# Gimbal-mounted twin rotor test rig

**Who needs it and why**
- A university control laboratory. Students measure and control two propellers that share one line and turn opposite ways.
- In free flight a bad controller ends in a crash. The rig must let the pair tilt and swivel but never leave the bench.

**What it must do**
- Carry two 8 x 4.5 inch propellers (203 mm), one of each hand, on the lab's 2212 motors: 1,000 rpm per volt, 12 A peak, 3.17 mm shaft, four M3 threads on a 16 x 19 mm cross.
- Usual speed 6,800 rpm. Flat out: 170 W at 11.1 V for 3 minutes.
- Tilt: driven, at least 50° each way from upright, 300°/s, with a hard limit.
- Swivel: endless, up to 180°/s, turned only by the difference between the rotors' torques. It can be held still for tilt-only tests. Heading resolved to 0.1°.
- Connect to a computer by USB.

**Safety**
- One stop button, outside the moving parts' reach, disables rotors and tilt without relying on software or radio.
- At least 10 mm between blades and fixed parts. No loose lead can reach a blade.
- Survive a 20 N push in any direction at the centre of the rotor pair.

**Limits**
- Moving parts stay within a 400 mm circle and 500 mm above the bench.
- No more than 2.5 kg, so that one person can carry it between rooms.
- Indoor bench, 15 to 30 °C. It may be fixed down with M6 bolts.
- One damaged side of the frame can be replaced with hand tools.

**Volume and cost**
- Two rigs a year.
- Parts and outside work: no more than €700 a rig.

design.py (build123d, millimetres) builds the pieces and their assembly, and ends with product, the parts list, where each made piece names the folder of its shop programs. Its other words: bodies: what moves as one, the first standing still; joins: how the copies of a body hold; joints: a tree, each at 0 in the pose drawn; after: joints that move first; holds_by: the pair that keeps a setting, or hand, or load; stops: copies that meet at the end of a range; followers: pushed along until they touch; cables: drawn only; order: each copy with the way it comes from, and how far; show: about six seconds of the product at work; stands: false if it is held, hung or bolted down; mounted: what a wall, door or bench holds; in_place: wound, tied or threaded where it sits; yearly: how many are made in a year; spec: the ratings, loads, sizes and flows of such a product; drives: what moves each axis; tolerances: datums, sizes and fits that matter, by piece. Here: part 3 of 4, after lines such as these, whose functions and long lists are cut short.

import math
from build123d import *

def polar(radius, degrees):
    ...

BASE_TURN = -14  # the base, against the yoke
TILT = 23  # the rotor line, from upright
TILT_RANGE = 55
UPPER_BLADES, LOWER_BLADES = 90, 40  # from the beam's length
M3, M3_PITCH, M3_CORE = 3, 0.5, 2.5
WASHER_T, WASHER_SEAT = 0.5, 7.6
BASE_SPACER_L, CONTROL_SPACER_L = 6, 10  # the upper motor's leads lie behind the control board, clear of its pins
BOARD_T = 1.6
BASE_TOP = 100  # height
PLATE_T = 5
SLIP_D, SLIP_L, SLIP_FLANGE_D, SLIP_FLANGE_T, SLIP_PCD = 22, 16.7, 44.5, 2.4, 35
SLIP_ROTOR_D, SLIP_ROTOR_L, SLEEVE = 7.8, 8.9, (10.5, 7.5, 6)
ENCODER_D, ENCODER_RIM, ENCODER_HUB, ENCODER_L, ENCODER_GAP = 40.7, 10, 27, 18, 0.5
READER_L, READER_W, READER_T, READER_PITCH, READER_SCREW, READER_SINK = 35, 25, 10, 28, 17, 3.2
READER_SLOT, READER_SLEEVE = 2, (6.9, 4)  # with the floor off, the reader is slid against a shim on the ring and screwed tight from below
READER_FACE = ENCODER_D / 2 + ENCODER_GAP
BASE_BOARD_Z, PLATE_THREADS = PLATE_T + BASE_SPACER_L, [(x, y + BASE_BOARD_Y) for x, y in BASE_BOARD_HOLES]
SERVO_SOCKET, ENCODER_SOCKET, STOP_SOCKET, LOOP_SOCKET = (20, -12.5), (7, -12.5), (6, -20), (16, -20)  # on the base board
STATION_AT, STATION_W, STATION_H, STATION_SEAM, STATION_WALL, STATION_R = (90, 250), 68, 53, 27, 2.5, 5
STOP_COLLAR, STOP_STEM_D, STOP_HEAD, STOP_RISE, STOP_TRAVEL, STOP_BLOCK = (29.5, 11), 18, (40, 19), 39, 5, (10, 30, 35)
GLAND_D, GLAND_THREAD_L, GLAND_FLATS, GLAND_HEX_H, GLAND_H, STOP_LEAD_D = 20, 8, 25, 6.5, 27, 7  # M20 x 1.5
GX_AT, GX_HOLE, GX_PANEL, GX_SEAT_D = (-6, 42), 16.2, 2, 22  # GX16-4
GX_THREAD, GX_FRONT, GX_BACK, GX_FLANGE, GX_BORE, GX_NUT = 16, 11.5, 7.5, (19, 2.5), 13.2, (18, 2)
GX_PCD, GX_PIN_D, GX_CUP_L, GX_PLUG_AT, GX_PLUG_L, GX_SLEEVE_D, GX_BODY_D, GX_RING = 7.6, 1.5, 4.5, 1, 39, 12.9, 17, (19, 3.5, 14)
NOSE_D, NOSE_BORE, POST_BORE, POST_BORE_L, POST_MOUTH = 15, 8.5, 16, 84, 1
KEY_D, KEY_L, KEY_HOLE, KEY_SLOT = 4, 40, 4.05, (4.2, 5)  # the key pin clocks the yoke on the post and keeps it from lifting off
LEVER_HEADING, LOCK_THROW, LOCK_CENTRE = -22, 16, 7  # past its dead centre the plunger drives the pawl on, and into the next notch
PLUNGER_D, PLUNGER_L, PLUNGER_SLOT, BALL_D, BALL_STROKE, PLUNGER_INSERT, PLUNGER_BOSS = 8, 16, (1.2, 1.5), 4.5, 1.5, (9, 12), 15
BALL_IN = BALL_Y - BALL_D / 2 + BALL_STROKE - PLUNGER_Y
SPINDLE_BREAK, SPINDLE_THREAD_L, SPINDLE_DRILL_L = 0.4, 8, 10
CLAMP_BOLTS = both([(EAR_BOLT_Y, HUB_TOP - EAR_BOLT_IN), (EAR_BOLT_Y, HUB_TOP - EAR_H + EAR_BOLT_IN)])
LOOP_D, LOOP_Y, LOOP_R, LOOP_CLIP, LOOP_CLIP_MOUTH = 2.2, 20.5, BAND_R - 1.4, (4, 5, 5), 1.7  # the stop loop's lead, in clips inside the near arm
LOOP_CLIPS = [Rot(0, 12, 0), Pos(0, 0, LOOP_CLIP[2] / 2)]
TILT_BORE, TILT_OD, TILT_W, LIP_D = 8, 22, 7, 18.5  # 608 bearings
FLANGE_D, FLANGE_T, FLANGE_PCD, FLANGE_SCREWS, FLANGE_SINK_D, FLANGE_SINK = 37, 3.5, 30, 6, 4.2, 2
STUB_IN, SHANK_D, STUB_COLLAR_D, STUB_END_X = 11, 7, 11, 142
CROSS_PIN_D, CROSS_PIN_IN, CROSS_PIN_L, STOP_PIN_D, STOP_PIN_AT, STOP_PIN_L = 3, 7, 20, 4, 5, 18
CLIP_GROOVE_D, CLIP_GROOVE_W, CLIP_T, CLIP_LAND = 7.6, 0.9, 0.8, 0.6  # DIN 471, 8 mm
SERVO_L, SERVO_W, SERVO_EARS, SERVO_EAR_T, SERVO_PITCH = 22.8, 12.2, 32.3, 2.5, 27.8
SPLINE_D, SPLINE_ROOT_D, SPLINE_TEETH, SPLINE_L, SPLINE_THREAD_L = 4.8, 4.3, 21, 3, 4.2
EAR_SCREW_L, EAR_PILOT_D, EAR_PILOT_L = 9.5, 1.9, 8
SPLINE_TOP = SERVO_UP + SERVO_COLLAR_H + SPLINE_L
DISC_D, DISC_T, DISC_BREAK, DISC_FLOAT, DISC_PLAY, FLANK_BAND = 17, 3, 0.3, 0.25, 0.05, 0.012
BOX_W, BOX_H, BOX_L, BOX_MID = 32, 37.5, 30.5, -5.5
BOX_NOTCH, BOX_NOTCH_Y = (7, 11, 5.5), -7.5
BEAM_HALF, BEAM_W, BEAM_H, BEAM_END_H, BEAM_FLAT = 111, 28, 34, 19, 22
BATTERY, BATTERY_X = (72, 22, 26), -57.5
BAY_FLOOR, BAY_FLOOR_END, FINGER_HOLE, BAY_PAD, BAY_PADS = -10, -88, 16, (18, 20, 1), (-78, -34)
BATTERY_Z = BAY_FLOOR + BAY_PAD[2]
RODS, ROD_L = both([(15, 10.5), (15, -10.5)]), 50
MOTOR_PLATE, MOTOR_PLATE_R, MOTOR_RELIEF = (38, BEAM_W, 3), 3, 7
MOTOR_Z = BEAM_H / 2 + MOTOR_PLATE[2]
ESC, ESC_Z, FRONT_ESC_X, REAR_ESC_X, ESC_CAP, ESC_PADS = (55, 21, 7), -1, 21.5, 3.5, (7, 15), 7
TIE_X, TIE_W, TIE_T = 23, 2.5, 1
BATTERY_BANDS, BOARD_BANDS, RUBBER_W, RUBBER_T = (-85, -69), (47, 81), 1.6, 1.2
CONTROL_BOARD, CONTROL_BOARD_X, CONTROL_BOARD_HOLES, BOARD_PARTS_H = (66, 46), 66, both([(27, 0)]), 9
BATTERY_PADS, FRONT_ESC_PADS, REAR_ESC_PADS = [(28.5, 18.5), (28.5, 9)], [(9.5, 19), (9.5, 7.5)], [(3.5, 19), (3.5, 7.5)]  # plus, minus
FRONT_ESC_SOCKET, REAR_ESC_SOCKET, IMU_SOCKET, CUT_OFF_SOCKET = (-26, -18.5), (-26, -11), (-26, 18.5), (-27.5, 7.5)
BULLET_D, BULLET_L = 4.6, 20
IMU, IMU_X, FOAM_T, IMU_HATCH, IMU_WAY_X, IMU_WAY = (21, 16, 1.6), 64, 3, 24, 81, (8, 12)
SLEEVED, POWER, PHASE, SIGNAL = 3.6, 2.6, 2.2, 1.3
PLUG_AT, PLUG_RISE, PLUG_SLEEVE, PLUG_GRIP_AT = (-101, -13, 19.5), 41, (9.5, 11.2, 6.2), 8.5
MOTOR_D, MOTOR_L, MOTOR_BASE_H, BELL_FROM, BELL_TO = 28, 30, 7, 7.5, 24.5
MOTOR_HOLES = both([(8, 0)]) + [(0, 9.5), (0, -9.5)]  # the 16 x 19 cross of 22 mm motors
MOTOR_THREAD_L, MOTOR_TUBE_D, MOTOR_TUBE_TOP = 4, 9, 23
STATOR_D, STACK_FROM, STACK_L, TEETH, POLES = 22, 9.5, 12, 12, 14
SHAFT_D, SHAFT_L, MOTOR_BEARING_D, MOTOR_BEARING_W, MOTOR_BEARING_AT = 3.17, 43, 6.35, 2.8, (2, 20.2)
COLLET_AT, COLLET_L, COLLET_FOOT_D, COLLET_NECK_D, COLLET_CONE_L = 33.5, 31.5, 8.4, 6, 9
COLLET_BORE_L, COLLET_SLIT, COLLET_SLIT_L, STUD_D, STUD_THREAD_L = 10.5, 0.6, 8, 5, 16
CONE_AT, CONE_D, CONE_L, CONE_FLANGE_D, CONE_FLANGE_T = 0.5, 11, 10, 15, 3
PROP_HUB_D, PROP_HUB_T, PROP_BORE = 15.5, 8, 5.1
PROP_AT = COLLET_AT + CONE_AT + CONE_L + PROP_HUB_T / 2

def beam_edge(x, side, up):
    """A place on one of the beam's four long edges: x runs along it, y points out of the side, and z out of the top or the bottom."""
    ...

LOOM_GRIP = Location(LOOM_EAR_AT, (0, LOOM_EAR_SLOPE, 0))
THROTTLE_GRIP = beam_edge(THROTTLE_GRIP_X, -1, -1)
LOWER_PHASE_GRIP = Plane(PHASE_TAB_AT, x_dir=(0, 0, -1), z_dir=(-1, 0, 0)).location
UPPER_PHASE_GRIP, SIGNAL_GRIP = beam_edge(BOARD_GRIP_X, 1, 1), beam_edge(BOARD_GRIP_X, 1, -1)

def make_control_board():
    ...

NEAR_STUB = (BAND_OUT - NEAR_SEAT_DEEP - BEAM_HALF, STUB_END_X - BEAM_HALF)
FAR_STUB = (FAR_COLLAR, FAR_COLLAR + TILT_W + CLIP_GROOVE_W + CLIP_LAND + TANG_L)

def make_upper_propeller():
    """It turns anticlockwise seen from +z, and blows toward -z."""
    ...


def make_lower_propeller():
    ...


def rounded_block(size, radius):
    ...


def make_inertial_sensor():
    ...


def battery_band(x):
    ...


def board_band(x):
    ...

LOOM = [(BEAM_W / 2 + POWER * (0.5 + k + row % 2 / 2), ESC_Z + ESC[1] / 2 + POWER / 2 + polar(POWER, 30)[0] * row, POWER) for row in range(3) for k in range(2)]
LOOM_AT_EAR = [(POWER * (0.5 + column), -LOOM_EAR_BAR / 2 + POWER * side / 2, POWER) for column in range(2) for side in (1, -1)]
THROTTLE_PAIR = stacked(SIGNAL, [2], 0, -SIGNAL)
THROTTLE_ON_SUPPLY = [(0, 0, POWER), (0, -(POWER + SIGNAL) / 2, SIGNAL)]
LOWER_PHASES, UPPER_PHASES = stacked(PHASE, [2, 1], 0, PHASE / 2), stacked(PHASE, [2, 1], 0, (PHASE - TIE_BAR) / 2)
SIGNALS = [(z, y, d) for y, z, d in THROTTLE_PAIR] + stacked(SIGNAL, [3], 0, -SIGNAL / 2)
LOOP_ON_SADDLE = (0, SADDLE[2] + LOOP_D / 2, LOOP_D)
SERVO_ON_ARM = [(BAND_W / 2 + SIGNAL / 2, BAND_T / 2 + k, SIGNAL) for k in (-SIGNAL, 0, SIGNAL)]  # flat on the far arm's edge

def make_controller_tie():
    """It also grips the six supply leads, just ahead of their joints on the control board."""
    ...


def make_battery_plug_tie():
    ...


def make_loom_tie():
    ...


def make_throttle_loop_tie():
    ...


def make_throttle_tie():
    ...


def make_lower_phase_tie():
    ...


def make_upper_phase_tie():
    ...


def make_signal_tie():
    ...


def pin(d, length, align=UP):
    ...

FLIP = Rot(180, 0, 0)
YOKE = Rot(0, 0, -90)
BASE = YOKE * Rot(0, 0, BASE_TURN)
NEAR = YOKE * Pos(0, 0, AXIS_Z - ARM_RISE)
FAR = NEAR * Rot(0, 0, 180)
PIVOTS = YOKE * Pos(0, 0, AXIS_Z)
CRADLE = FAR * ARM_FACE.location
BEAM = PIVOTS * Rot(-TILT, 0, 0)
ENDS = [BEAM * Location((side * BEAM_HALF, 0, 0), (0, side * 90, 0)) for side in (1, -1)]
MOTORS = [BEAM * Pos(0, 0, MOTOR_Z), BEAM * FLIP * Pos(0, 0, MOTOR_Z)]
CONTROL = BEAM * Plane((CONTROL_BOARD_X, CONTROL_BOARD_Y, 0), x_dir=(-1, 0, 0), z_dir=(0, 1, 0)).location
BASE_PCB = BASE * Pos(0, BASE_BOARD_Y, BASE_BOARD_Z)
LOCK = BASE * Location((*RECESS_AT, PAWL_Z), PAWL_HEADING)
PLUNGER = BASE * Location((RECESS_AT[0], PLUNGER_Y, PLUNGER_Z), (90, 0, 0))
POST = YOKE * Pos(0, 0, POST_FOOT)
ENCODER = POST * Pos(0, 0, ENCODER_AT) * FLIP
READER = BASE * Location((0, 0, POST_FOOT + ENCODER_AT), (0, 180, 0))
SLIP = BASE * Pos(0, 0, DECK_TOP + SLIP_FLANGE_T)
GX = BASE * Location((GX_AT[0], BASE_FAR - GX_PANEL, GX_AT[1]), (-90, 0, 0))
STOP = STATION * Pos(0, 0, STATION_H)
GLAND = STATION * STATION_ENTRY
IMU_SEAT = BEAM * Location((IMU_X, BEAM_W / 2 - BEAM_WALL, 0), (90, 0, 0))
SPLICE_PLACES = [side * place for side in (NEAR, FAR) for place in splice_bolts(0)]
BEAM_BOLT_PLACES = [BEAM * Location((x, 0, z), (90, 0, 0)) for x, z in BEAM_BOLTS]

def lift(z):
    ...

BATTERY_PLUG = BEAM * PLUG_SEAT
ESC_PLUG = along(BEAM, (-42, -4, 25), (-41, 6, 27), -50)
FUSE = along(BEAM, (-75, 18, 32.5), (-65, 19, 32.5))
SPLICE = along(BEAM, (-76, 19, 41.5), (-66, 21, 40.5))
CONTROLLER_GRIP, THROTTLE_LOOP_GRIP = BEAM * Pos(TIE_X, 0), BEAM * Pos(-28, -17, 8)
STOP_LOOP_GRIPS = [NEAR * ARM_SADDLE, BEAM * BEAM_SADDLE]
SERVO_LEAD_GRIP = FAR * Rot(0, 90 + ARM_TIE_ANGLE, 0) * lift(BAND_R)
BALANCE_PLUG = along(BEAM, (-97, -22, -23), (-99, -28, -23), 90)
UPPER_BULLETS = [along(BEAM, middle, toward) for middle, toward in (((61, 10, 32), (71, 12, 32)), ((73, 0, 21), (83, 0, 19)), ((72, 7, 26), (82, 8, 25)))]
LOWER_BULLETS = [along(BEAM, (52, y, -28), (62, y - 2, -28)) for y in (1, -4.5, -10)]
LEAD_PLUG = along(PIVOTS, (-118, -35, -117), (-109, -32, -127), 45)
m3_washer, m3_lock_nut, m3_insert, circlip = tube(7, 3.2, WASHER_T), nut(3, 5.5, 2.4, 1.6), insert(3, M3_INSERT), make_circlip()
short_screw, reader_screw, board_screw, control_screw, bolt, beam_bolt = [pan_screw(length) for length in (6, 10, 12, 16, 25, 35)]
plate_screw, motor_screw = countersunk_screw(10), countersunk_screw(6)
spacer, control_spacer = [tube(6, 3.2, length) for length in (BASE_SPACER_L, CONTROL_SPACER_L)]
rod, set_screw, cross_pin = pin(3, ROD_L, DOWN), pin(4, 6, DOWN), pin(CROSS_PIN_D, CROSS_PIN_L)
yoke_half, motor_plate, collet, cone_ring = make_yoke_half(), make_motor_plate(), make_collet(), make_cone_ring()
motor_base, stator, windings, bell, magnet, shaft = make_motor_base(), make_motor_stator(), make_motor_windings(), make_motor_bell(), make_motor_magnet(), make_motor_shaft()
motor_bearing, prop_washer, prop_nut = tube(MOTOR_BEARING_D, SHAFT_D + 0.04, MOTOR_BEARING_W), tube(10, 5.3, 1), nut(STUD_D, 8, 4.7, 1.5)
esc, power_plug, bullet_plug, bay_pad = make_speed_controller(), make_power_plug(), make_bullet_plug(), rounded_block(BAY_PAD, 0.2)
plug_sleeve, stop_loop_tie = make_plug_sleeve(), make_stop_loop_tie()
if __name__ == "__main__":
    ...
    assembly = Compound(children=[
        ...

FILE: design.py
        ENDS[0] * Location((-STUB_COLLAR_D / 2, 0, STOP_PIN_AT), (0, 90, 0)) * pin(STOP_PIN_D, STOP_PIN_L),  # Stop pin-1
        *[end * lift(stub[0] + TILT_W + CLIP_GROOVE_W - CLIP_T) * circlip for end, stub in zip(ENDS, (NEAR_STUB, FAR_STUB))],  # Stub circlip
        *[place * lift(BEAM_W / 2 + WASHER_T) * beam_bolt for place in BEAM_BOLT_PLACES],  # Beam bolt
        *[place * turn * lift(BEAM_W / 2) * m3_washer for turn in (Rot(), FLIP) for place in BEAM_BOLT_PLACES],  # Beam washer
        *[place * FLIP * lift(BEAM_W / 2 + WASHER_T) * m3_lock_nut for place in BEAM_BOLT_PLACES],  # Beam nut
        *[motor * lift(-MOTOR_PLATE[2]) * motor_plate for motor in MOTORS],  # Motor plate
        *[motor * Pos(x, y, -MOTOR_PLATE[2]) * FLIP * motor_screw for motor in MOTORS for x, y in MOTOR_HOLES],  # Motor screw
        *[BEAM * Pos(x, y, ROD_L / 2) * rod for x, y in RODS],  # Motor rod
        *[motor * Pos(x, y) * m3_lock_nut for motor in MOTORS for x, y in RODS],  # Rod nut
        *[motor * motor_base for motor in MOTORS],  # Motor base
        *[motor * stator for motor in MOTORS],  # Motor stator
        *[motor * windings for motor in MOTORS],  # Motor windings
        *[motor * lift(z) * motor_bearing for motor in MOTORS for z in MOTOR_BEARING_AT],  # Motor bearing
        *[motor * bell for motor in MOTORS],  # Motor bell
        *[motor * Rot(0, 0, 360 * k / POLES) * magnet for motor in MOTORS for k in range(POLES)],  # Motor magnet
        *[motor * shaft for motor in MOTORS],  # Motor shaft
        *[motor * lift(COLLET_AT) * collet for motor in MOTORS],  # Collet
        *[motor * lift(COLLET_AT + CONE_AT) * cone_ring for motor in MOTORS],  # Cone ring
        BEAM * Location((0, 0, MOTOR_Z + PROP_AT), UPPER_BLADES) * make_upper_propeller(),  # Upper propeller-1
        BEAM * Location((0, 0, -MOTOR_Z - PROP_AT), LOWER_BLADES) * make_lower_propeller(),  # Lower propeller-1
        *[motor * lift(PROP_AT + PROP_HUB_T / 2) * prop_washer for motor in MOTORS],  # Propeller washer
        *[motor * lift(PROP_AT + PROP_HUB_T / 2 + 1) * prop_nut for motor in MOTORS],  # Propeller nut
        *[BEAM * Location((x, side * BEAM_W / 2, ESC_Z), (-side * 90, 0, 0)) * esc for x, side in ((FRONT_ESC_X, -1), (REAR_ESC_X, 1))],  # Speed controller
        CONTROLLER_GRIP * make_controller_tie(),  # Controller cable tie-1
        *[BEAM * Pos(x, 0, BAY_FLOOR + BAY_PAD[2] / 2) * bay_pad for x in BAY_PADS],  # Battery foam pad
        BEAM * Pos(BATTERY_X, 0, BATTERY_Z + BATTERY[2] / 2) * rounded_block(BATTERY, 1),  # Battery-1
        BEAM * Pos(BATTERY_BANDS[0], 0) * battery_band(BATTERY_BANDS[0]),  # Outer battery band-1
        BEAM * Pos(BATTERY_BANDS[1], 0) * battery_band(BATTERY_BANDS[1]),  # Inner battery band-1
        CONTROL * make_control_board(),  # Control board-1
        *[CONTROL * Pos(x, y, -CONTROL_SPACER_L) * m3_insert for x, y in CONTROL_BOARD_HOLES],  # Beam insert
        *[CONTROL * Pos(x, y, -CONTROL_SPACER_L) * control_spacer for x, y in CONTROL_BOARD_HOLES],  # Control board spacer
        *[CONTROL * Pos(x, y, BOARD_T) * control_screw for x, y in CONTROL_BOARD_HOLES],  # Control board screw
        BEAM * Pos(BOARD_BANDS[0], 0) * board_band(BOARD_BANDS[0]),  # Inner board band-1
        BEAM * Pos(BOARD_BANDS[1], 0) * board_band(BOARD_BANDS[1]),  # Outer board band-1
        IMU_SEAT * lift(FOAM_T / 2) * rounded_block((IMU[0] - 2, IMU[1] - 2, FOAM_T), 0.2),  # Sensor foam pad-1
        IMU_SEAT * lift(FOAM_T) * make_inertial_sensor(),  # Inertial sensor-1
        *[place * power_plug for place in (BATTERY_PLUG, ESC_PLUG)],  # Power plug
        *[place * plug_sleeve for place in (BATTERY_PLUG, BATTERY_PLUG * Rot(0, 180, 0))],  # Plug sleeve
        *[place * bullet_plug for place in UPPER_BULLETS + LOWER_BULLETS],  # Phase plug
        FUSE * rounded_block((22, 8, 7), 3),  # Fuse-1
        SPLICE * rounded_block((24, 7, 7), 3),  # Lead splice-1
        BALANCE_PLUG * rounded_block((7, 10, 4), 0.4),  # Balance plug-1
        BATTERY_PLUG * Pos(PLUG_GRIP_AT, 0) * make_battery_plug_tie(),  # Battery plug tie-1
        BEAM * LOOM_GRIP * make_loom_tie(),  # Loom tie-1
        THROTTLE_LOOP_GRIP * make_throttle_loop_tie(),  # Throttle loop tie-1
        BEAM * THROTTLE_GRIP * make_throttle_tie(),  # Throttle tie-1
        BEAM * LOWER_PHASE_GRIP * make_lower_phase_tie(),  # Lower phase tie-1
        BEAM * UPPER_PHASE_GRIP * make_upper_phase_tie(),  # Upper phase tie-1
        BEAM * SIGNAL_GRIP * make_signal_tie(),  # Signal tie-1
        *[grip * stop_loop_tie for grip in STOP_LOOP_GRIPS],  # Stop loop tie
    ])


def spot(frame, x=0, y=0, z=0):
    return [round(v, 3) for v in (frame * Pos(x, y, z)).position]


def way(frame, x=0, y=0, z=0):
    return [round(v, 6) for v in (frame * Pos(x, y, z)).position - frame.position]


def spots(frame, *points):
    return [spot(frame, *point) for point in points]


def copies(name, last, first=1):
    return [f"{name}-{k}" for k in range(first, last + 1)]


def on_beam(*points):
    return spots(BEAM, *points)


def tied(grip, lay, run=1):
    """A lead's way through a tie, as two (point, direction) pairs. lay: where it lies in the tie. run: with the grip's x, or against it."""
    return [(spot(grip, run * x, *lay[:2]), way(grip, run)) for x in (-TIE_W / 2, TIE_W / 2)]


def lead(d, colour, body, route, start, end):
    """A cable through these points, running on smoothly at each that brings no direction of its own. body: the one that carries it, or one for each point."""
    bodies = [body] * len(route) if isinstance(body, str) else body
    points, given = zip(*[item if isinstance(item, tuple) else (item, None) for item in route])
    chords = [Vector(b) - Vector(a) for a, b in zip(points, points[1:])]
    ways = [Vector(start), *[Vector(w) if w else a / a.dot(a) + b / b.dot(b) for w, a, b in zip(given[1:], chords, chords[1:])], Vector(end)]
    return {"d": d, "finish": f"{colour} plastic", "through": [[b, p, [round(v, 3) for v in w.normalized()]] for b, p, w in zip(bodies, points, ways)]}


def to_board(frame, pad, rise):
    """The end of a lead that comes straight down on a socket of that height."""
    return spots(frame, (*pad, BOARD_T + rise))


def supply(colour, route, start, pad, lean):
    """A supply lead. It comes up from the controllers' tie and enters its pad from the control board's back, at this lean."""
    return lead(POWER, colour, "beam", route + spots(CONTROL, (*pad, 0)), start, way(CONTROL, *lean, 1))


def phase(plug, colour, before, after):
    """The motor's lead to its plug, and the controller's from there."""
    return [lead(PHASE, colour, "beam", before + spots(plug, (-BULLET_L / 2, 0, 0)), way(BEAM, 1), way(plug, 1)),
            lead(PHASE, BLACK, "beam", spots(plug, (BULLET_L / 2, 0, 0)) + after, way(plug, 1), way(BEAM, -1))]


def throttle(colour, route, socket, pin):
    """One core of a controller's throttle lead."""
    return lead(SIGNAL, colour, "beam", route + to_board(CONTROL, (socket[0] + pin, socket[1]), SOCKET_H), way(BEAM, -1), INTO_CONTROL)


def put(names, frame=None, direction=None, travel=30):
    step = {"put": [names] if isinstance(names, str) else names}
    return {**step, "from": way(frame, *direction), "travel": travel} if frame else step


def printed(folder, colour):
    return {"folder": folder, "material": "PETG", "finish": f"{colour} plastic"}


def unit(name, material, finish, grams, **more):
    return {"bought": name, "material": material, "finish": finish, "grams": grams, **more}


def thread(male, d, pitch, start, end):
    return {"male": male, "d": d, "pitch": pitch, "from": list(start), "to": list(end)}


def flanks(points):
    return {"general": "ISO 2768-mK", "features": [{"at": list(point), "place": FLANK_BAND} for point in points]}


X, Y, Z, BACK_X, BACK_Y, BACK_Z = (1, 0, 0), (0, 1, 0), (0, 0, 1), (-1, 0, 0), (0, -1, 0), (0, 0, -1)
MOTOR = "brushless outrunner motor 2212, 1000 KV, 12 A, shaft 3.17"
TILT_SERVO = "digital micro servo 16 g, metal gears, potentiometer, 5 V, 0.31 N m, 500 degrees/s, under 2 A stalled"
ADAPTER = "propeller adapter, collet clamp for a 3.17 mm shaft, M5 stud"
POWER_PLUG = "XT30 plug and socket with sleeves, 30 A"
LEAD_CONNECTOR = "servo lead plug and socket, 3 ways, 2.54 pitch"
# Gold on gold, 0.01 N m of drag. One way each carries the servo's 5 V and signal, two its ground, and two the stop loop; a pair is drawn as one lead
SLIP_RING = "capsule slip ring 22 mm, 6 ways, 2 A"
STOP_BUTTON = "emergency stop station 68 x 68, 40 mm head, twist release, 2 NC, M20 entry"
STOP_SOCKET_UNIT = "GX aviation connector, 16 mm panel socket, 4 pins, 125 V, 5 A"
BALL_PLUNGER = "ball plunger M8 x 16, slot, steel, 15 to 30 N"
BEAM_TIES = {"Battery plug tie": ["Beam front-1", "Plug sleeve-2"], "Loom tie": ["Beam rear-1"], "Throttle loop tie": [], "Throttle tie": ["Beam front-1"], "Lower phase tie": ["Beam front-1"],
             "Upper phase tie": ["Beam rear-1"], "Signal tie": ["Beam rear-1"]}  # and what each goes round, beside its leads
RUBBER_BAND = unit("rubber band 1.6 x 1.2", "rubber NR", "#5a4a1e rubber", 0.25)
BLACK, WHITE = "#141414", "#f0f0e8"
# The motor screws, the horn screw, the pawl screw, the ball plunger and the encoder's set screws go in with medium thread lock.
# Every M3 that bears on printed plastic is tightened to 0.25 N m: 14 MPa under a washer.
# The yaw and tilt bearings are shielded (ZZ): rubbing seals would take most of the rotors' 0.05 N m of yaw torque.
STANDARD = {
    "INSERT M3x4": ["Base insert", "Bridge insert", "Arm insert", "Cradle insert", "Beam insert"],
    "INSERT M8x12": ["Plunger insert"],
    "INSERT M2x4": ["Flange insert"],
    "ISO10642 M3x10": ["Plate screw"],
    "ISO10642 M3x6": ["Motor screw"],
    "ISO7045 M3x6": ["Slip ring screw", "Pawl screw", "Box screw"],
    "ISO7045 M3x10": ["Reader screw", "Bridge screw"],
    "ISO7045 M3x12": ["Board screw", "Cradle screw"],
    "ISO7045 M3x16": ["Control board screw"],
    "ISO7045 M3x25": ["Clamp bolt", "Splice bolt"],
    "ISO7045 M3x35": ["Beam bolt"],
    f"TAPPING 2.2x{EAR_SCREW_L}": ["Servo screw"],
    "ISO4026 M4x6": ["Encoder set screw"],
    f"ROD M3x{ROD_L}": ["Motor rod"],
    "ISO10511 M3": ["Clamp nut", "Splice nut", "Beam nut", "Rod nut"],
    "ISO7040 M5": ["Propeller nut"],
    "ISO7089 M3": ["Clamp washer", "Splice washer", "Box washer", "Beam washer", "Bridge washer"],
    "ISO7089 M5": ["Propeller washer"],
    f"ISO2338 {CROSS_PIN_D}x{CROSS_PIN_L}": ["Cross pin", "Lever pin"],
    f"ISO2338 {KEY_D}x{KEY_L}": ["Key pin"],
    f"ISO2338 {STOP_PIN_D}x{STOP_PIN_L}": ["Stop pin"],
    "BEARING 6805": ["Yaw bearing outer ring", "Yaw bearing inner ring"],
}


def motor_parts(k):
    """The fixed and the turning copies of motor 1 or 2."""
    return ([f"Motor {part}-{k}" for part in ("base", "stator", "windings")] + copies("Motor bearing", 2 * k, 2 * k - 1),
            [f"Motor bell-{k}", f"Motor shaft-{k}", *copies("Motor magnet", POLES * k, POLES * (k - 1) + 1)])


def rotor(k, propeller):
    return [*motor_parts(k)[1], f"Collet-{k}", f"Cone ring-{k}", propeller, f"Propeller washer-{k}", f"Propeller nut-{k}"]


def motor_steps(k):
    frame = MOTORS[k - 1]
    return [{"group": f"motor {k}", "steps": [put(sum(motor_parts(k), [])), put(f"Motor plate-{k}", frame, BACK_Z), put(copies("Motor screw", 4 * k, 4 * k - 3), frame, BACK_Z)]},
            put(f"@motor {k}", frame, Z, 60)]


def propeller_steps(k, propeller):
    frame = MOTORS[k - 1]
    return [{"put": [name], "path": [way(frame, z=travel), way(BEAM, y=-250)]} for name, travel in
            ((f"Collet-{k}", 12), (f"Cone ring-{k}", 33), (propeller, 26), (f"Propeller washer-{k}", 15), (f"Propeller nut-{k}", 14))]


def splice_steps(first):
    place, pair = SPLICE_PLACES[first - 1], (first + 1, first)
    return [put(copies("Splice washer", *pair), place, BACK_Z), put(copies("Splice bolt", *pair), place, BACK_Z),
            put(copies("Splice washer", first + 5, first + 4), place, Z), put(copies("Splice nut", *pair), place, Z)]


INTO_CONTROL, INTO_BASE = way(CONTROL, z=-1), way(BASE, z=-1)
SOCKET_H, PLUG_PIN, PLUG_END, SLEEVE_END = 6, 2.5, 7, 14
RED, YELLOW, BROWN, BLUE, MAROON, OCHRE = "#b82828", "#e8c84a", "#6a2c18", "#2838a0", "#701818", "#6a5a28"
SERVO_CORES = ((BROWN, -1), ("#d84020", 0), ("#e8b040", 1))  # ground, 5 V on the middle way, signal
FRONT_IN, FRONT_OUT, REAR_IN, REAR_OUT = [x + side * ESC[0] / 2 for x in (FRONT_ESC_X, REAR_ESC_X) for side in (-1, 1)]
PACK_END = BATTERY_X - BATTERY[0] / 2
ESC_Y, LEADS_X, LEADS_Z = BEAM_W / 2 + 3, MOTOR_D / 2 - 3, MOTOR_Z + 5.7
SERVO_LEAD = [(-157, -16, -10, 0.3, 1), (-162, -24, -15, 0.85, 0.65), (-161, -30, -28, 1.05, -0.1), (-150, -31.5, -45, 0.8, -0.65), (-135, -29.5, -61, 0.8, -0.6)]  # its middle core, and the way to the next one
SERVO_RUN = [(-99, -29, -134), (-86, -24, -143), (-74, -18, -157), (-55, -11, -161), (-32, -8, -161), (-14, -5, -162)]

AT_EAR, AT_CONTROLLERS = [tied(BEAM * LOOM_GRIP, lay) for lay in LOOM_AT_EAR], [tied(CONTROLLER_GRIP, lay) for lay in LOOM]
AT_LOWER_TAB, AT_UPPER_EDGE = [tied(BEAM * LOWER_PHASE_GRIP, lay, -1) for lay in LOWER_PHASES], [tied(BEAM * UPPER_PHASE_GRIP, lay, -1) for lay in UPPER_PHASES]
ALONG_FRONT = [tied(BEAM * THROTTLE_GRIP, lay) + tied(BEAM * beam_edge(TIE_X, -1, -1), lay) for lay in THROTTLE_PAIR]
ALONG_REAR, AT_LOWER_EDGE = [tied(BEAM * beam_edge(TIE_X, 1, -1), lay, -1) for lay in THROTTLE_PAIR], [tied(BEAM * SIGNAL_GRIP, lay, -1) for lay in SIGNALS]
# The stop loop: up the post beside the key pin, behind the near half's rib, and through the near arm's clips to its saddle
LOOP_ON_YOKE = (spots(SLIP, (2.1, 0, SLIP_ROTOR_L), (2.1, 0, 25)) + spots(NEAR, (1, 4, -140), (1, 4, -112), (7, 5, -102), (17, 7, -100.5), (28, 7, -107), (40, 8, -110))
                + [spot(NEAR * Rot(0, a, 0), LOOP_R - 0.5, y) for a, y in ((58, 12), (44, 19), (30, LOOP_Y), (20, LOOP_Y))]
                + [(spot(NEAR * clip, LOOP_R, LOOP_Y, z), way(NEAR * clip, z=1)) for clip in LOOP_CLIPS for z in (-3, 3)]
                + spots(NEAR, (116, 21, 16)) + tied(STOP_LOOP_GRIPS[0], LOOP_ON_SADDLE) + spots(PIVOTS, (116, -8.5, -37)))
LOOP_ON_BEAM = on_beam((111.5, 1, -34.5), (107, 0, -29)) + tied(STOP_LOOP_GRIPS[1], LOOP_ON_SADDLE) + on_beam((101, 28.5, -11), (98, 35, -8), (97, 38.5, -4), (94.5, 38, 4))
CABLES = [
    # battery: from its end, down past the bay's floor, to its plug and its balance plug
    lead(POWER, MAROON, "beam", on_beam((PACK_END, 8, -2), (-96, 5, -9.5), (-97, -7, -15), (-97, -14, -14), (-98, -22, -9), (-100, -26, -1)) + spots(BATTERY_PLUG, (-SLEEVE_END, -PLUG_PIN, 0)),
         way(BEAM, -0.6, 0, -1), way(BATTERY_PLUG, 1)),
    lead(POWER, BLACK, "beam", on_beam((PACK_END, 4, -1), (-96.5, -1, -10.5), (-98, -8, -12.5), (-99, -14, -12), (-102, -25, -6), (-102, -29, 3)) + spots(BATTERY_PLUG, (-SLEEVE_END, PLUG_PIN, 0)),
         way(BEAM, -0.6, 0, -1), way(BATTERY_PLUG, 1)),
    lead(2.8, MAROON, "beam", on_beam((PACK_END, -3, -7), (-94, -7, -17), (-95, -14, -22)) + spots(BALANCE_PLUG, (-3.5, 0, 0)), way(BEAM, -0.2, 0, -1), way(BALANCE_PLUG, 1)),
    # sleeved loop from the tied plug, behind the bay and through the fuse, to the ear and the control board
    lead(SLEEVED, BLACK, "beam", spots(BATTERY_PLUG, (SLEEVE_END, -PLUG_PIN, 0)) + on_beam((-99, 7, 31)) + spots(FUSE, (-11, 0, 0)), way(BATTERY_PLUG, 1), way(FUSE, 1)),
    supply(RED, spots(FUSE, (11, 0, 0)) + on_beam((-50, 23.5, 34)) + AT_EAR[2] + on_beam((5, 19, 19)) + AT_CONTROLLERS[5] + on_beam((33, 19, 17)), way(FUSE, 1), BATTERY_PADS[0], (-0.35, 0.15)),
    lead(SLEEVED, BLACK, "beam", spots(BATTERY_PLUG, (SLEEVE_END, PLUG_PIN, 0)) + on_beam((-99, 8.5, 40)) + spots(SPLICE, (-12, 0, 0)), way(BATTERY_PLUG, 1), way(SPLICE, 1)),
    supply(BLACK, spots(SPLICE, (12, 0, 0)) + on_beam((-56, 21, 37), (-40, 19, 29)) + AT_EAR[3] + on_beam((2, 20, 17)) + AT_CONTROLLERS[3] + on_beam((36, 23, 10)), way(SPLICE, 1), BATTERY_PADS[1], (-0.3, 0)),
    # front controller, through the second plug
    supply(RED, spots(ESC_PLUG, (PLUG_END, -PLUG_PIN, 0)) + on_beam((-38, 10, 29), (-31.5, 15, 28)) + AT_EAR[0] + on_beam((-1, 16, 20)) + AT_CONTROLLERS[4] + on_beam((39, 15, 17), (43.5, 14.5, 17), (50, 16, 18)),
           way(ESC_PLUG, 1), FRONT_ESC_PADS[0], (-0.2, 0)),
    supply(BLACK, spots(ESC_PLUG, (PLUG_END, PLUG_PIN, 0)) + on_beam((-33.5, 15, 25.5)) + AT_EAR[1] + on_beam((3, 17, 16)) + AT_CONTROLLERS[2] + on_beam((36, 16, 13.5), (53.5, 19, 9)),
           way(ESC_PLUG, 1), FRONT_ESC_PADS[1], (-0.25, -0.1)),
    lead(POWER, "#d84830", "beam", spots(ESC_PLUG, (-PLUG_END, -PLUG_PIN, 0)) + on_beam((-36, -21, 19), (-32, -21.5, 15), (-12, -18, -8), (FRONT_IN, -ESC_Y, -9)), way(ESC_PLUG, -1), way(BEAM, 1)),
    lead(POWER, BLACK, "beam", spots(ESC_PLUG, (-PLUG_END, PLUG_PIN, 0)) + on_beam((-43, -17.5, 16.5), (-40, -19, 13)) + tied(THROTTLE_LOOP_GRIP, THROTTLE_ON_SUPPLY[0]) + on_beam((FRONT_IN, -ESC_Y, 7)),
         way(ESC_PLUG, -1), way(BEAM, 1)),
    supply(RED, on_beam((REAR_IN, ESC_Y, 7), (-35, 27, 10), (-30, 37.5, 12), (-7, 34, 12), (5, 23, 12)) + AT_CONTROLLERS[1] + on_beam((31, 18, 11), (43, 18.5, 13), (52, 16.5, 15), (56.5, 17, 16.5)),
           way(BEAM, -1), REAR_ESC_PADS[0], (-0.2, 0.1)),
    supply(BLACK, on_beam((REAR_IN, ESC_Y + 0.5, -9.5), (-33, 16.5, -5), (-34, 16, 3.5), (-33, 16, 5.5)) + AT_CONTROLLERS[0] + on_beam((36, 15.5, 10.5), (47, 15.5, 8), (54, 16, 7)),
           way(BEAM, -1), REAR_ESC_PADS[1], (-0.25, 0)),
    # phases of the lower motor
    *phase(LOWER_BULLETS[0], BLUE, on_beam((LEADS_X, 2.5, -LEADS_Z), (22, 3, -28)), on_beam((75.5, -14, -24)) + AT_LOWER_TAB[1] + on_beam((72, -16, -3), (59, -17, 4), (FRONT_OUT, -ESC_Y, 5))),
    *phase(LOWER_BULLETS[1], YELLOW, on_beam((LEADS_X, 0, -LEADS_Z), (31, -1, -26)), on_beam((73.5, -14.5, -23)) + AT_LOWER_TAB[0] + on_beam((60, -17, -2), (FRONT_OUT, -ESC_Y, -3))),
    *phase(LOWER_BULLETS[2], RED, on_beam((LEADS_X, -2.5, -LEADS_Z), (31, -3, -23)), on_beam((75, -17, -23)) + AT_LOWER_TAB[2] + on_beam((72, -18, -7), (64, -18.5, -6), (FRONT_OUT, -ESC_Y, -9))),
    # phases of the upper motor: they come down behind the beam and lie along its face, clear of the control board's pins
    *phase(UPPER_BULLETS[0], BLACK, on_beam((LEADS_X, 2.5, LEADS_Z), (20, 3, 27), (35, 5, 30)),
           on_beam((93, 16, 28), (100.5, 17, 21), (99, 16, 11)) + AT_UPPER_EDGE[1] + on_beam((71, 16, 4), (59, 16, -1), (REAR_OUT, ESC_Y, -8))),
    *phase(UPPER_BULLETS[1], RED, on_beam((LEADS_X, -2.5, LEADS_Z), (23, -2, 25), (52, 0, 24)),
           on_beam((94, 1, 20.5), (99.5, 6.5, 19), (97.5, 14, 13)) + AT_UPPER_EDGE[0] + on_beam((76, 17, 11), (65, 20, 6), (REAR_OUT, ESC_Y, 4.5))),
    *phase(UPPER_BULLETS[2], BLACK, on_beam((LEADS_X, 0, LEADS_Z), (30, 2, 26), (46, 4, 27)),
           on_beam((93.5, 11, 25), (99, 15, 18), (96.5, 17, 11.5)) + AT_UPPER_EDGE[2] + on_beam((70, 18, 6), (50, 19, -4), (REAR_OUT, ESC_Y, -4.5))),
    # throttle signals and their grounds, along the beam's lower edges, and the inertial sensor
    throttle(BLACK, on_beam((FRONT_IN, 2 - ESC_Y, -7.5), (-21, -16, -5), (-27, -19, -3), (-34, -23, -13), (-31.5, -18, -17)) + ALONG_FRONT[1] + on_beam((42, -15, -16), (51, -10, -17), (67, 5, -17))
             + AT_LOWER_EDGE[0] + on_beam((100, 18, -14), (104, 34, -15.5), (98.5, 37, -17)), FRONT_ESC_SOCKET, -1),
    throttle(OCHRE, on_beam((FRONT_IN, -ESC_Y, 5)) + tied(THROTTLE_LOOP_GRIP, THROTTLE_ON_SUPPLY[1], -1) + on_beam((-39, -25, 6.5), (-41, -29, -2), (-41, -27, -14), (-33, -20, -25)) + ALONG_FRONT[0]
             + on_beam((32, -15, -16.5), (68, 4, -15)) + AT_LOWER_EDGE[1] + on_beam((107.5, 27, -12), (104, 32, -13.5), (94, 36, -17)), FRONT_ESC_SOCKET, 1),
    throttle(BLACK, on_beam((REAR_IN, ESC_Y - 2, -9.8), (-28.5, 18, -12), (-28, 22, -14.5), (-12, 25, -15)) + ALONG_REAR[1] + AT_LOWER_EDGE[3] + on_beam((103, 23, -7), (103, 34, -7), (98, 36.5, -9)), REAR_ESC_SOCKET, -1),
    throttle(OCHRE, on_beam((REAR_IN, ESC_Y - 2, -8.4), (-30, 17, -12), (-27.5, 20, -18), (-19, 21, -19)) + ALONG_REAR[0] + AT_LOWER_EDGE[2] + on_beam((99, 17, -10), (104.5, 27, -11), (98, 37, -11)), REAR_ESC_SOCKET, 1),
    lead(SIGNAL, BLUE, "beam", spots(IMU_SEAT, (IMU[0] / 2, 0, FOAM_T + IMU[2] / 2)) + on_beam((79, 10, -1), (IMU_WAY_X, 13, -3), (84, 15, -6.5)) + AT_LOWER_EDGE[4]
         + on_beam((96, 16, -6), (101, 20, -2), (101, 32, 6), (95, 37, 14)) + to_board(CONTROL, IMU_SOCKET, SOCKET_H), way(BEAM, 1), INTO_CONTROL),
    # servo lead: from the box, through its tie on the far arm, to its plug, then along the yoke and down the post, beside the key pin, to the slip ring
    *[lead(SIGNAL, BLACK, "yoke", spots(CRADLE, (SERVO_W / 2, BOX_NOTCH_Y + k, BOX_L - 3.5)) + spots(PIVOTS, *[(x - k * a, y, z + k * b) for x, y, z, a, b in SERVO_LEAD])
           + tied(SERVO_LEAD_GRIP, lay) + spots(PIVOTS, (-125.5 - 0.95 * k, -34.5 - 0.65 * k, -100)) + spots(LEAD_PLUG, (-7, -k, 0)), way(PIVOTS, y=-1), way(LEAD_PLUG, 1))
      for k, lay in zip((-SIGNAL, 0, SIGNAL), SERVO_ON_ARM)],
    *[lead(1.7, colour, "yoke", spots(LEAD_PLUG, (12, 2.54 * k, 0)) + spots(PIVOTS, *[(x, y + 1.8 * k, z) for x, y, z in SERVO_RUN], (-3 + k, -4 + 1.4 * k, -174), (1.8 * k, -4, -188), (1.8 * k, -4, -200))
           + spots(SLIP, (-0.5, 1.8 * k, 25), (-0.5, 1.8 * k, SLIP_ROTOR_L)), way(LEAD_PLUG, 1), INTO_BASE) for colour, k in SERVO_CORES],
    # Stop loop, two cores. Its bow across the tilt joint is set to 58 between the two ties: from stop to stop it touches nothing, and bends no tighter than 3.5 diameters.
    lead(LOOP_D, BLACK, ["yoke"] * len(LOOP_ON_YOKE) + ["beam"] * (len(LOOP_ON_BEAM) + 1), LOOP_ON_YOKE + LOOP_ON_BEAM + to_board(CONTROL, CUT_OFF_SOCKET, SOCKET_H), Z, INTO_CONTROL),
    # inside the base: slip ring, encoder (its cores, with the jacket stripped at the sleeve) and stop socket; their loops let the floor down to be plugged
    *[lead(SIGNAL, colour, "base", spots(BASE, (2 * k, SLIP_D / 2 - 0.2, 15), (-2 + 2 * k, 20, 17), (-8 + 2 * k, 28, 26), (-4 + k, 36 - 1.4 * k, 36), (10, 39 - 1.4 * k, 35), (19 + 2 * k, 37, 27))
           + to_board(BASE_PCB, (SERVO_SOCKET[0] + 2 * k, SERVO_SOCKET[1]), SOCKET_H), way(BASE, y=1), INTO_BASE) for colour, k in SERVO_CORES],
    lead(LOOP_D, BLACK, "base", spots(BASE, (-SLIP_D / 2 + 0.2, 0, 15), (-19, 4, 15), (-22, 15, 17), (-20, 26, 27), (-9, 28, 35), (6, 28, 34), (14, 28, 28)) + to_board(BASE_PCB, LOOP_SOCKET, SOCKET_H), way(BASE, -1), INTO_BASE),
    lead(2.4, BLACK, "base", spots(READER, (0, -READER_FACE - READER_W - READER_SLEEVE[1], READER_T / 2)) + spots(BASE, (0, -59, 40), (0, -63, 25), (0, -56, 12), (4, -35, 9), (15, -10, 8), (16, 11, 11), (22, 20, 21), (20, 29, 29), (11, 35, 28))
         + to_board(BASE_PCB, ENCODER_SOCKET, SOCKET_H), way(BASE, y=-1), INTO_BASE),
    *[lead(SIGNAL, YELLOW, "base", spots(GX, (*polar(GX_PCD / 2, angle), -GX_BACK - GX_CUP_L)) + spots(BASE, (-12 + k, 52, 42 + k), (-24, 44, 42 + k), (-25, 32, 42 + k), (-12, 26, 42 + k), (1 + k, 27, 38 + k), (6 + k, 28, 27))
           + to_board(BASE_PCB, (STOP_SOCKET[0] + k, STOP_SOCKET[1]), SOCKET_H), way(BASE, y=-1), INTO_BASE) for angle, k in ((135, -3), (45, -1), (225, 1), (315, 3))],
    # The stop lead is 2 m long, and its four cores end on the two contact blocks; it is drawn short, and as one
    lead(STOP_LEAD_D, BLACK, "base", spots(GX, (0, 0, GX_PLUG_AT + GX_PLUG_L)) + spots(BASE, (-10, 160, 24), (-20, 205, 5), (-10, 240, 7)) + spots(GLAND, (0, 0, GLAND_H + 6), (0, 0, GLAND_H), (0, 0, (STOP_BLOCK[1] - STATION_W) / 2)),
         way(BASE, y=1), way(GLAND, z=-1)),
]

product = {
    "name": "Gimbal-mounted coaxial twin-rotor test rig",
    "yearly": 2,
    "pieces": {
        "Base plate": {"folder": "base_plate", "material": "mild steel S235", "finish": "white paint",
                       "threads": [thread(False, M3, M3_PITCH, (x, y, PLATE_T), (x, y, 0)) for x, y in PLATE_THREADS]},
        "Base shell": printed("base_shell", WHITE),
        "Sensor bridge": printed("sensor_bridge", BLACK),
        "Lock lever": printed("lock_lever", BLACK),
        "Yoke half": printed("yoke_half", BLACK),
        "Near arm": printed("near_arm", WHITE),
        "Far arm": printed("far_arm", BLACK),
        "Pivot flange": printed("pivot_flange", WHITE),
        "Servo cradle": printed("servo_cradle", BLACK),
        "Pivot box": printed("pivot_box", BLACK),
        "Beam front": printed("beam_front", WHITE),
        "Beam rear": printed("beam_rear", WHITE),
        "Lock spindle": {"folder": "lock_spindle", "material": "free-cutting steel 11SMnPb30", "finish": "blackened steel", "threads": [thread(False, M3, M3_PITCH, (0, 0, 0), (0, 0, SPINDLE_THREAD_L))]},
        "Lock pawl": {"folder": "lock_pawl", "material": "mild steel S235", "finish": "blackened steel"},
        "Coupling disc": {"folder": "coupling_disc", "material": "phosphor bronze", "finish": "bronze"},
        "Servo horn": {"folder": "servo_horn", "material": "free-cutting steel 11SMnPb30", "finish": "blackened steel"},
        "Post": {"folder": "post", "material": "aluminium 6061-T6", "finish": "black anodised"},
        "Post ring": {"folder": "post_ring", "material": "aluminium 6061-T6", "finish": "black anodised"},
        "Near stub": {"folder": "near_stub", "material": "free-cutting steel 11SMnPb30", "finish": "blackened steel"},
        "Far stub": {"folder": "far_stub", "material": "free-cutting steel 11SMnPb30", "finish": "blackened steel"},
        "Motor plate": {"folder": "motor_plate", "material": "aluminium 6061-T6", "finish": "black anodised"},
        "Base board": {"folder": "base_board", "material": "FR4", "finish": "green plastic"},
        "Control board": {"folder": "control_board", "material": "FR4", "finish": "#9a9638 plastic"},
        **{name: {"bought": size} for size, names in STANDARD.items() for name in names},
        "Flange screw": {"bought": "ISO4762 M2x6", "finish": "stainless steel"},
        "Tilt bearing outer ring": {"bought": "BEARING 608", "finish": "blackened steel"},
        "Tilt bearing inner ring": {"bought": "BEARING 608", "finish": "blackened steel"},
        "Board spacer": unit("round spacer M3 x 6, bore 3.2, outside 6, nylon", "pa6", "natural white nylon", 0.14),
        "Control board spacer": unit("round spacer M3 x 10, bore 3.2, outside 6, nylon", "pa6", "natural white nylon", 0.23),
        "Ball plunger body": unit(BALL_PLUNGER, "mild steel", "blackened steel", 4.79, threads=[thread(True, PLUNGER_D, 1.25, (0, 0, -PLUNGER_L), (0, 0, 0))]),
        "Ball plunger ball": unit(BALL_PLUNGER, "hardened steel", "hardened steel", 0.372),
        "Pawl washer": unit("large washer ISO 7093 M3, 3.2 x 9 x 0.8", "steel", "zinc steel", 0.35),
        "Stub circlip": unit("shaft circlip DIN 471 8 x 0.8, groove 7.6 x 0.9", "spring steel", "blackened spring steel", 0.24, flexible=True),
        "Slip ring body": unit(SLIP_RING, "ABS", "black plastic", 14),
        "Slip ring rotor": unit(SLIP_RING, "ABS", "black plastic", 3),
        "Slip ring sleeve": unit("silicone tube 7.5 x 10.5, 6 long", "silicone", "white rubber", 0.2),
        "Yaw encoder reader": unit("magnetic encoder reader, 5 V 0.05 A, 16384 steps, A, B and index Z", "zinc die casting", "zinc", 32),
        "Yaw encoder ring": unit("magnetic encoder ring 41, bore 15, 64 poles", "mild steel S235", "blackened steel", 112,
                                 threads=[thread(False, 4, 0.7, (*polar(ENCODER_HUB / 2, a), ENCODER_RIM + 4), (*polar(NOSE_D / 2, a), ENCODER_RIM + 4)) for a in (0, 90)]),
        "Emergency stop box": unit(STOP_BUTTON, "ABS", "grey plastic", 45,
                                   threads=[thread(False, GLAND_D, 1.5, (0, -STATION_W / 2, STATION_SEAM / 2), (0, GLAND_THREAD_L - STATION_W / 2, STATION_SEAM / 2))]),
        "Emergency stop lid": unit(STOP_BUTTON, "ABS", "yellow plastic", 40),
        "Emergency stop body": unit(STOP_BUTTON, "pa6", "black plastic", 14),
        "Emergency stop head": unit(STOP_BUTTON, "pa6", "red plastic", 14),
        "Emergency stop contacts": unit(STOP_BUTTON, "pa6", "grey plastic", 26),
        "Stop lead gland": unit("cable gland M20 x 1.5, cable 7 to 13 mm, nylon, IP68", "pa6", "light grey plastic", 12.8, threads=[thread(True, GLAND_D, 1.5, (0, 0, 0), (0, 0, -GLAND_THREAD_L))]),
        "Stop lead plug": unit("GX aviation plug GX16-4, 4 contacts, 7 mm cable, 200 V, 5 A", "zinc alloy, nickel plated", "nickel", 23.6,
                               threads=[thread(False, GX_THREAD, 1, (0, 0, GX_RING[1]), (0, 0, GX_FRONT - GX_PLUG_AT))]),
        "Stop lead socket": unit(STOP_SOCKET_UNIT, "zinc alloy, nickel plated", "nickel", 11.8, threads=[thread(True, GX_THREAD, 1, (0, 0, 0), (0, 0, GX_FRONT))]),
        "Stop lead socket nut": unit(STOP_SOCKET_UNIT, "brass, nickel plated", "nickel", 1.4, threads=[thread(False, GX_THREAD, 1, (0, 0, GX_PANEL), (0, 0, GX_PANEL + GX_NUT[1]))]),
        "Tilt servo case": unit(TILT_SERVO, "pa6, glass-filled", "black plastic", 15.3),
        "Tilt servo output": unit(TILT_SERVO, "brass", "brass", 0.7, threads=[thread(False, 2, 0.4, (0, 0, SPLINE_TOP), (0, 0, SPLINE_TOP - SPLINE_THREAD_L))]),
        "Horn screw": unit("extra low head screw M2 x 4, head 4 x 0.5", "steel", "zinc steel", 0.13, threads=[thread(True, 2, 0.4, (0, 0, 0), (0, 0, -4))]),
        "Motor base": unit(MOTOR, "aluminium", "black anodised", 6.5, threads=[thread(False, 3, 0.5, (x, y, 0), (x, y, MOTOR_THREAD_L)) for x, y in MOTOR_HOLES]),
        "Motor stator": unit(MOTOR, "silicon steel", "dark green paint", 12),
        "Motor windings": unit(MOTOR, "copper", "copper", 7),
        "Motor bearing": unit(MOTOR, "bearing steel", "steel", 0.3),
        "Motor bell": unit(MOTOR, "aluminium and steel", "#1c1e1a paint", 9.5),
        "Motor magnet": unit(MOTOR, "neodymium", "nickel", 0.62),
        "Motor shaft": unit(MOTOR, "hardened steel", "steel", 2.7),
        "Collet": unit(ADAPTER, "aluminium", "aluminium", 2, threads=[thread(True, STUD_D, 0.8, (0, 0, COLLET_L), (0, 0, COLLET_L - STUD_THREAD_L))]),
        "Cone ring": unit(ADAPTER, "aluminium", "aluminium", 2.1),
        "Upper propeller": unit("propeller 8 x 4.5 in, two blades, anticlockwise", "PA6-GF30", "#4c4a44 plastic", 7.5),
        "Lower propeller": unit("propeller 8 x 4.5 in, two blades, clockwise", "PA6-GF30", "#4c4a44 plastic", 7.5),
        "Speed controller": unit("brushless speed controller 20 A, 2 to 4 cells", "FR4 in shrink sleeve", "#363c34 plastic", 19),
        "Battery": unit("lithium polymer battery 3S, 11.1 V, 1 Ah, 35 C", "lithium polymer in foil", "#e4e0d0 plastic", 84),
        "Inertial sensor": unit("inertial sensor module MPU-6050, 3.3 V", "FR4", "#202870 plastic", 2),
        "Sensor foam pad": unit("double-sided foam pad 19 x 14 x 3", "foam", "black foam", 0.1),
        "Battery foam pad": unit("self-adhesive foam pad 18 x 20 x 1", "foam", "black foam", 0.04),
        "Phase plug": unit("bullet plug and socket 3.5 mm, 40 A, in shrink sleeve", "brass in polyolefin", f"{BLACK} plastic", 1.2),  # mated, as one
        "Fuse": unit("inline fuse 30 A, 32 V, in shrink sleeve", "pa6", f"{BLACK} plastic", 3),
        "Lead splice": unit("crimped butt splice 2.5 mm2, in shrink sleeve", "copper in polyolefin", f"{BLACK} plastic", 2),
        "Power plug": unit(POWER_PLUG, "pa6", "#e8c830 plastic", 2),  # plug and socket as one, mated
        "Plug sleeve": unit(POWER_PLUG, "polyolefin", "#242428 plastic", 0.2),
        "Balance plug": unit("JST XH plug, 4 ways", "pa66", "white plastic", 0.3),
        "Servo lead plug": unit(LEAD_CONNECTOR, "pa66", "white plastic", 0.3),
        "Servo lead socket": unit(LEAD_CONNECTOR, "pa66", f"{BLACK} plastic", 0.4),
        "Yoke cable tie": unit("cable tie 2.5 x 160, nylon, 80 N", "pa66", f"{BLACK} plastic", 0.5, flexible=True),
        "Arm cable tie": unit("cable tie 2.5 x 160, nylon, 80 N", "pa66", f"{BLACK} plastic", 0.4, flexible=True),
        "Controller cable tie": unit("cable tie 2.5 x 200, nylon, 80 N", "pa66", f"{BLACK} plastic", 0.45, flexible=True),
        **{name: unit("cable tie 2.5 x 100, nylon, 80 N", "pa66", f"{BLACK} plastic", 0.25, flexible=True) for name in (*BEAM_TIES, "Stop loop tie")},
        **{f"{place} {held} band": RUBBER_BAND for place in ("Inner", "Outer") for held in ("battery", "board")},
    },
    "bodies": {
        "base": ["Base plate-1"],
        "yoke": ["Post-1", "Key pin-1", "Post ring-1", "Slip ring rotor-1", "Slip ring sleeve-1", "Yaw encoder ring-1", "Near arm-1", "Far arm-1", "Pivot flange-1", "Servo cradle-1", "Pivot box-1",
                 "Tilt servo case-1", "Yoke cable tie-1", "Arm cable tie-1", "Stop loop tie-1", "Servo lead plug-1", "Servo lead socket-1",
                 *[c for name, count in {"Yaw bearing inner ring": 2, "Encoder set screw": 2, "Yoke half": 2, "Clamp bolt": 4, "Clamp washer": 8, "Clamp nut": 4, "Splice bolt": 4, "Splice washer": 8,
                                         "Splice nut": 4, "Tilt bearing outer ring": 2, "Flange insert": 6, "Flange screw": 6, "Arm insert": 2, "Cradle screw": 2, "Servo screw": 2,
                                         "Cradle insert": 2, "Box washer": 2, "Box screw": 2}.items() for c in copies(name, count)]],
        "beam": ["Beam front-1", "Beam rear-1", "Near stub-1", "Far stub-1", "Stop pin-1", "Tilt servo output-1", "Servo horn-1", "Horn screw-1", "Coupling disc-1", "Controller cable tie-1", "Battery-1", "Control board-1",
                 "Outer battery band-1", "Inner battery band-1", "Inner board band-1", "Outer board band-1", "Sensor foam pad-1", "Inertial sensor-1", "Fuse-1", "Lead splice-1", "Balance plug-1",
                 *[f"{name}-1" for name in BEAM_TIES], "Stop loop tie-2", *motor_parts(1)[0], *motor_parts(2)[0],
                 *[c for name, count in {"Tilt bearing inner ring": 2, "Stub circlip": 2, "Cross pin": 2, "Beam bolt": 4, "Beam washer": 8, "Beam nut": 4, "Motor plate": 2, "Motor screw": 8, "Motor rod": 4, "Rod nut": 8,
                                         "Speed controller": 2, "Beam insert": 2, "Control board spacer": 2, "Control board screw": 2, "Battery foam pad": 2, "Power plug": 2, "Plug sleeve": 2,
                                         "Phase plug": 6}.items() for c in copies(name, count)]],
        "upper rotor": rotor(1, "Upper propeller-1"),
        "lower rotor": rotor(2, "Lower propeller-1"),
        "lock": ["Lock lever-1", "Lever pin-1", "Lock spindle-1", "Lock pawl-1", "Pawl washer-1", "Pawl screw-1"],
        "plunger ball": ["Ball plunger ball-1"],
        "stop button": ["Emergency stop head-1"],
    },
    "joins": [
        # The brass inserts are melted into their holes, and hold by their knurls
        *[[c, "Base shell-1", "press"] for c in copies("Base insert", 8) + copies("Yaw bearing outer ring", 2) + ["Plunger insert-1"]],
        *[[c, "Sensor bridge-1", "press"] for c in copies("Bridge insert", 3)],
        ["Lever pin-1", "Lock spindle-1", "press"],
        *[[c, "Post-1", "press"] for c in ("Yaw bearing inner ring-1", "Slip ring sleeve-1")],
        *[[c, "Post-1", "clamp"] for c in copies("Yoke half", 2)],
        ["Slip ring rotor-1", "Slip ring sleeve-1", "press"],
        *[[c, "Near arm-1", "press"] for c in copies("Flange insert", FLANGE_SCREWS) + ["Tilt bearing outer ring-1"]],
        *[[c, "Far arm-1", "press"] for c in copies("Arm insert", 2) + ["Tilt bearing outer ring-2"]],
        *[[c, "Servo cradle-1", "press"] for c in copies("Cradle insert", 2)],
        *[[c, "Beam rear-1", "press"] for c in copies("Beam insert", 2)],
        ["Cross pin-1", "Near stub-1", "press"], ["Cross pin-2", "Far stub-1", "press"], ["Stop pin-1", "Near stub-1", "press"],
        *[[f"Collet-{k}", f"Motor shaft-{k}", "clamp"] for k in (1, 2)],
        # The foam pads are self-adhesive, the sensor's on both faces
        ["Sensor foam pad-1", "Beam rear-1", "glue"], ["Inertial sensor-1", "Sensor foam pad-1", "glue"],
        *[[c, "Beam rear-1", "glue"] for c in copies("Battery foam pad", 2)],
        # The cable ties hold by their ratchets, and the rubber bands by their stretch
        ["Yoke cable tie-1", "Yoke half-2", "tie"], ["Arm cable tie-1", "Far arm-1", "tie"],
        *[["Controller cable tie-1", c, "tie"] for c in ("Beam front-1", *copies("Speed controller", 2))],
        *[[f"{name}-1", c, "tie"] for name, anchors in BEAM_TIES.items() for c in anchors],
        ["Stop loop tie-1", "Near arm-1", "tie"], ["Stop loop tie-2", "Beam rear-1", "tie"],
        *[[f"{place} battery band-1", c, "tie"] for place in ("Inner", "Outer") for c in ("Beam front-1", "Battery-1")],
        *[[f"{place} board band-1", c, "tie"] for place in ("Inner", "Outer") for c in ("Beam rear-1", "Control board-1")],
    ],
    "joints": [
        {"name": "yaw", "type": "hinge", "on": "base", "moves": "yoke", "at": spot(YOKE, z=BASE_TOP), "axis": Z},
        # The tilt's range is the controller's; the stop pin meets the ends of its recess five degrees beyond.
        {"name": "tilt", "type": "hinge", "on": "yoke", "moves": "beam", "at": spot(BEAM), "axis": way(BEAM, 1), "range": [TILT - TILT_RANGE, TILT + TILT_RANGE]},
        *[{"name": name, "type": "hinge", "on": "beam", "moves": name, "at": spot(motor, z=BELL_TO), "axis": way(BEAM, z=1)} for name, motor in zip(("upper rotor", "lower rotor"), MOTORS)],
        {"name": "yaw lock", "type": "hinge", "on": "base", "moves": "lock", "at": spot(LOCK), "axis": Z, "range": [0, LOCK_THROW], "after": {"yaw": BASE_TURN},
         "holds_by": ["Ball plunger ball-1", "Lock pawl-1"]},
        {"name": "plunger ball", "type": "slide", "on": "base", "moves": "plunger ball", "at": spot(PLUNGER), "axis": way(PLUNGER, z=-1), "range": [-BALL_IN, BALL_STROKE - BALL_IN]},
        {"name": "stop button", "type": "slide", "on": "base", "moves": "stop button", "at": spot(STOP), "axis": way(STOP, z=-1), "range": [0, STOP_TRAVEL]},  # it latches, and a twist frees it
    ],
    "stops": [{"joint": "yaw lock", "at": 0, "between": ["Lock pawl-1", "Base shell-1"]}, {"joint": "yaw lock", "at": LOCK_THROW, "between": ["Lock pawl-1", "Post-1"]}],
    "followers": [{"joint": "plunger ball", "between": ["Ball plunger ball-1", "Lock pawl-1"], "toward": -1}],
    # The yaw axis has no motor: the difference between the two rotors' torques turns it.
    "drives": [
        {"joint": "tilt", "by": ["Tilt servo case-1", "Tilt servo output-1"], "rated": 0.1, "peak": 0.31, "speed": 500},
        *[{"joint": name, "by": [f"Motor stator-{k}", f"Motor bell-{k}"], "rated": 0.06, "peak": 0.11, "speed": 54000} for k, name in ((1, "upper rotor"), (2, "lower rotor"))],
    ],
    # Rails
    #   11.1 V, 7 A at 6,800 rpm, 15 A at 9,000 and 24 A peak: battery, XT30 plug, 30 A fuse, cut-off on the control board, two controllers
    #   11.1 V, 0.15 A: 0.5 A fuse, diode and under-voltage guard (9.7 V) of the control board; its module
    #   3.3 V, 0.2 A: regulator of the control board's module; inertial sensor and cut-off timer
    #   12 V, 1 A: bench adapter into the base board's barrel socket; its module and the 5 V converter
    #   5 V, 2 A: converter on the base board; encoder, and servo through the stop button
    # Loads
    #   upper motor, 12 A peak: rear controller, three phase leads; throttle from control board J8
    #   lower motor, 12 A peak: front controller, three phase leads; throttle from control board J7
    #   inertial sensor: control board J9, four-core flat lead
    #   tilt servo with its potentiometer, 1.6 A stalled: base board J2 (ground, 5 V, signal), slip ring, lead up the post and along the yoke
    #   yaw encoder: base board J3, five cores of its cable; the yaw is homed on the index, once a turn
    #   stop button: stop lead, base board J4. One contact breaks the servo's 5 V, and the radio enable ends with it.
    #     The other carries the cut-off's gate current, 2 mA: base board J5, slip ring, stop loop, control board J10.
    #     With that loop open anywhere, the rotors' supply is off and both throttle lines are grounded within 1 ms, whatever the modules do.
    # The pack has no board of its own, as such packs haven't. It is charged where it lies, unplugged from the rig, through its own XT30 and balance plug.
    # The rig's half of its plug is tied to the beam. To change the pack, part both XT30 plugs, roll off its bands and push it up through the finger hole.
    "cables": CABLES,
    # Leads are laid, soldered and plugged as their ends go in; the slip ring's are threaded up the post ahead of its rotor
    "order": [
        put("Base shell-1"),
        put(copies("Base insert", 8), BASE, BACK_Z, 70), put("Plunger insert-1", BASE, Y),
        put(["Yaw bearing outer ring-1", "Yaw bearing inner ring-1"], BASE, BACK_Z, 70),
        put(["Yaw bearing outer ring-2", "Yaw bearing inner ring-2"], BASE, Z),
        {"put": ["Stop lead socket-1"], "path": [way(BASE, y=-14), way(BASE, z=-60)]}, put("Stop lead socket nut-1", GX, Z),
        {"group": "lever", "steps": [put("Lock lever-1"), put("Lock spindle-1", BASE, BACK_Z), put("Lever pin-1", LOCK, X)]},
        put("@lever", BASE, Z, 60),
        *[put(name, BASE, BACK_Z, 70) for name in ("Lock pawl-1", "Pawl washer-1", "Pawl screw-1")],
        put(["Ball plunger body-1", "Ball plunger ball-1"], BASE, Y),
        {"group": "post", "steps": [put("Post-1"), put("Yaw encoder ring-1", BASE, BACK_Z), put("Encoder set screw-1", ENCODER, X), put("Encoder set screw-2", ENCODER, Y), put("Slip ring sleeve-1", BASE, BACK_Z)]},
        put("@post", BASE, BACK_Z, 160),
        put("Post ring-1", BASE, Z, 60), put("Key pin-1", POST, X, 40),
        put("Yaw encoder reader-1", BASE, BACK_Z, 50), put(copies("Reader screw", 2), BASE, BACK_Z, 50),
        {"group": "bridge", "steps": [put("Sensor bridge-1"), put(copies("Bridge insert", 3), BASE, Z), put(["Slip ring body-1", "Slip ring rotor-1"], BASE, Z), put(copies("Slip ring screw", 3), BASE, Z)]},
        *[put(names, BASE, BACK_Z, 40) for names in ("@bridge", copies("Bridge washer", 2), copies("Bridge screw", 2))],
        {"group": "floor", "steps": [put("Base plate-1"), put(copies("Board spacer", 4), BASE, Z), put("Base board-1", BASE, Z), put(copies("Board screw", 4), BASE, Z)]},
        put("@floor", BASE, BACK_Z, 60),
        put(copies("Plate screw", 4), BASE, BACK_Z),
        put("Yoke half-2", FAR, X), put("Yoke half-1", NEAR, X),
        *[{"put": [f"Clamp washer-{k + 1 + 4 * side}"], "path": [way(NEAR, 20 if side else -20), way(NEAR, y=math.copysign(40, y))]} for side in (0, 1) for k, (y, z) in enumerate(CLAMP_BOLTS)],
        *[{"put": [f"{name}-{k + 1}"], "path": [way(NEAR, travel), way(NEAR, y=math.copysign(40, y))]} for name, travel in (("Clamp bolt", -26), ("Clamp nut", 12)) for k, (y, z) in enumerate(CLAMP_BOLTS)],
        {"group": "far arm", "steps": [put("Far arm-1"), put(copies("Arm insert", 2), FAR, X), put(["Tilt bearing outer ring-2", "Tilt bearing inner ring-2"], FAR, X)]},
        put("@far arm", FAR, X),
        *splice_steps(3),
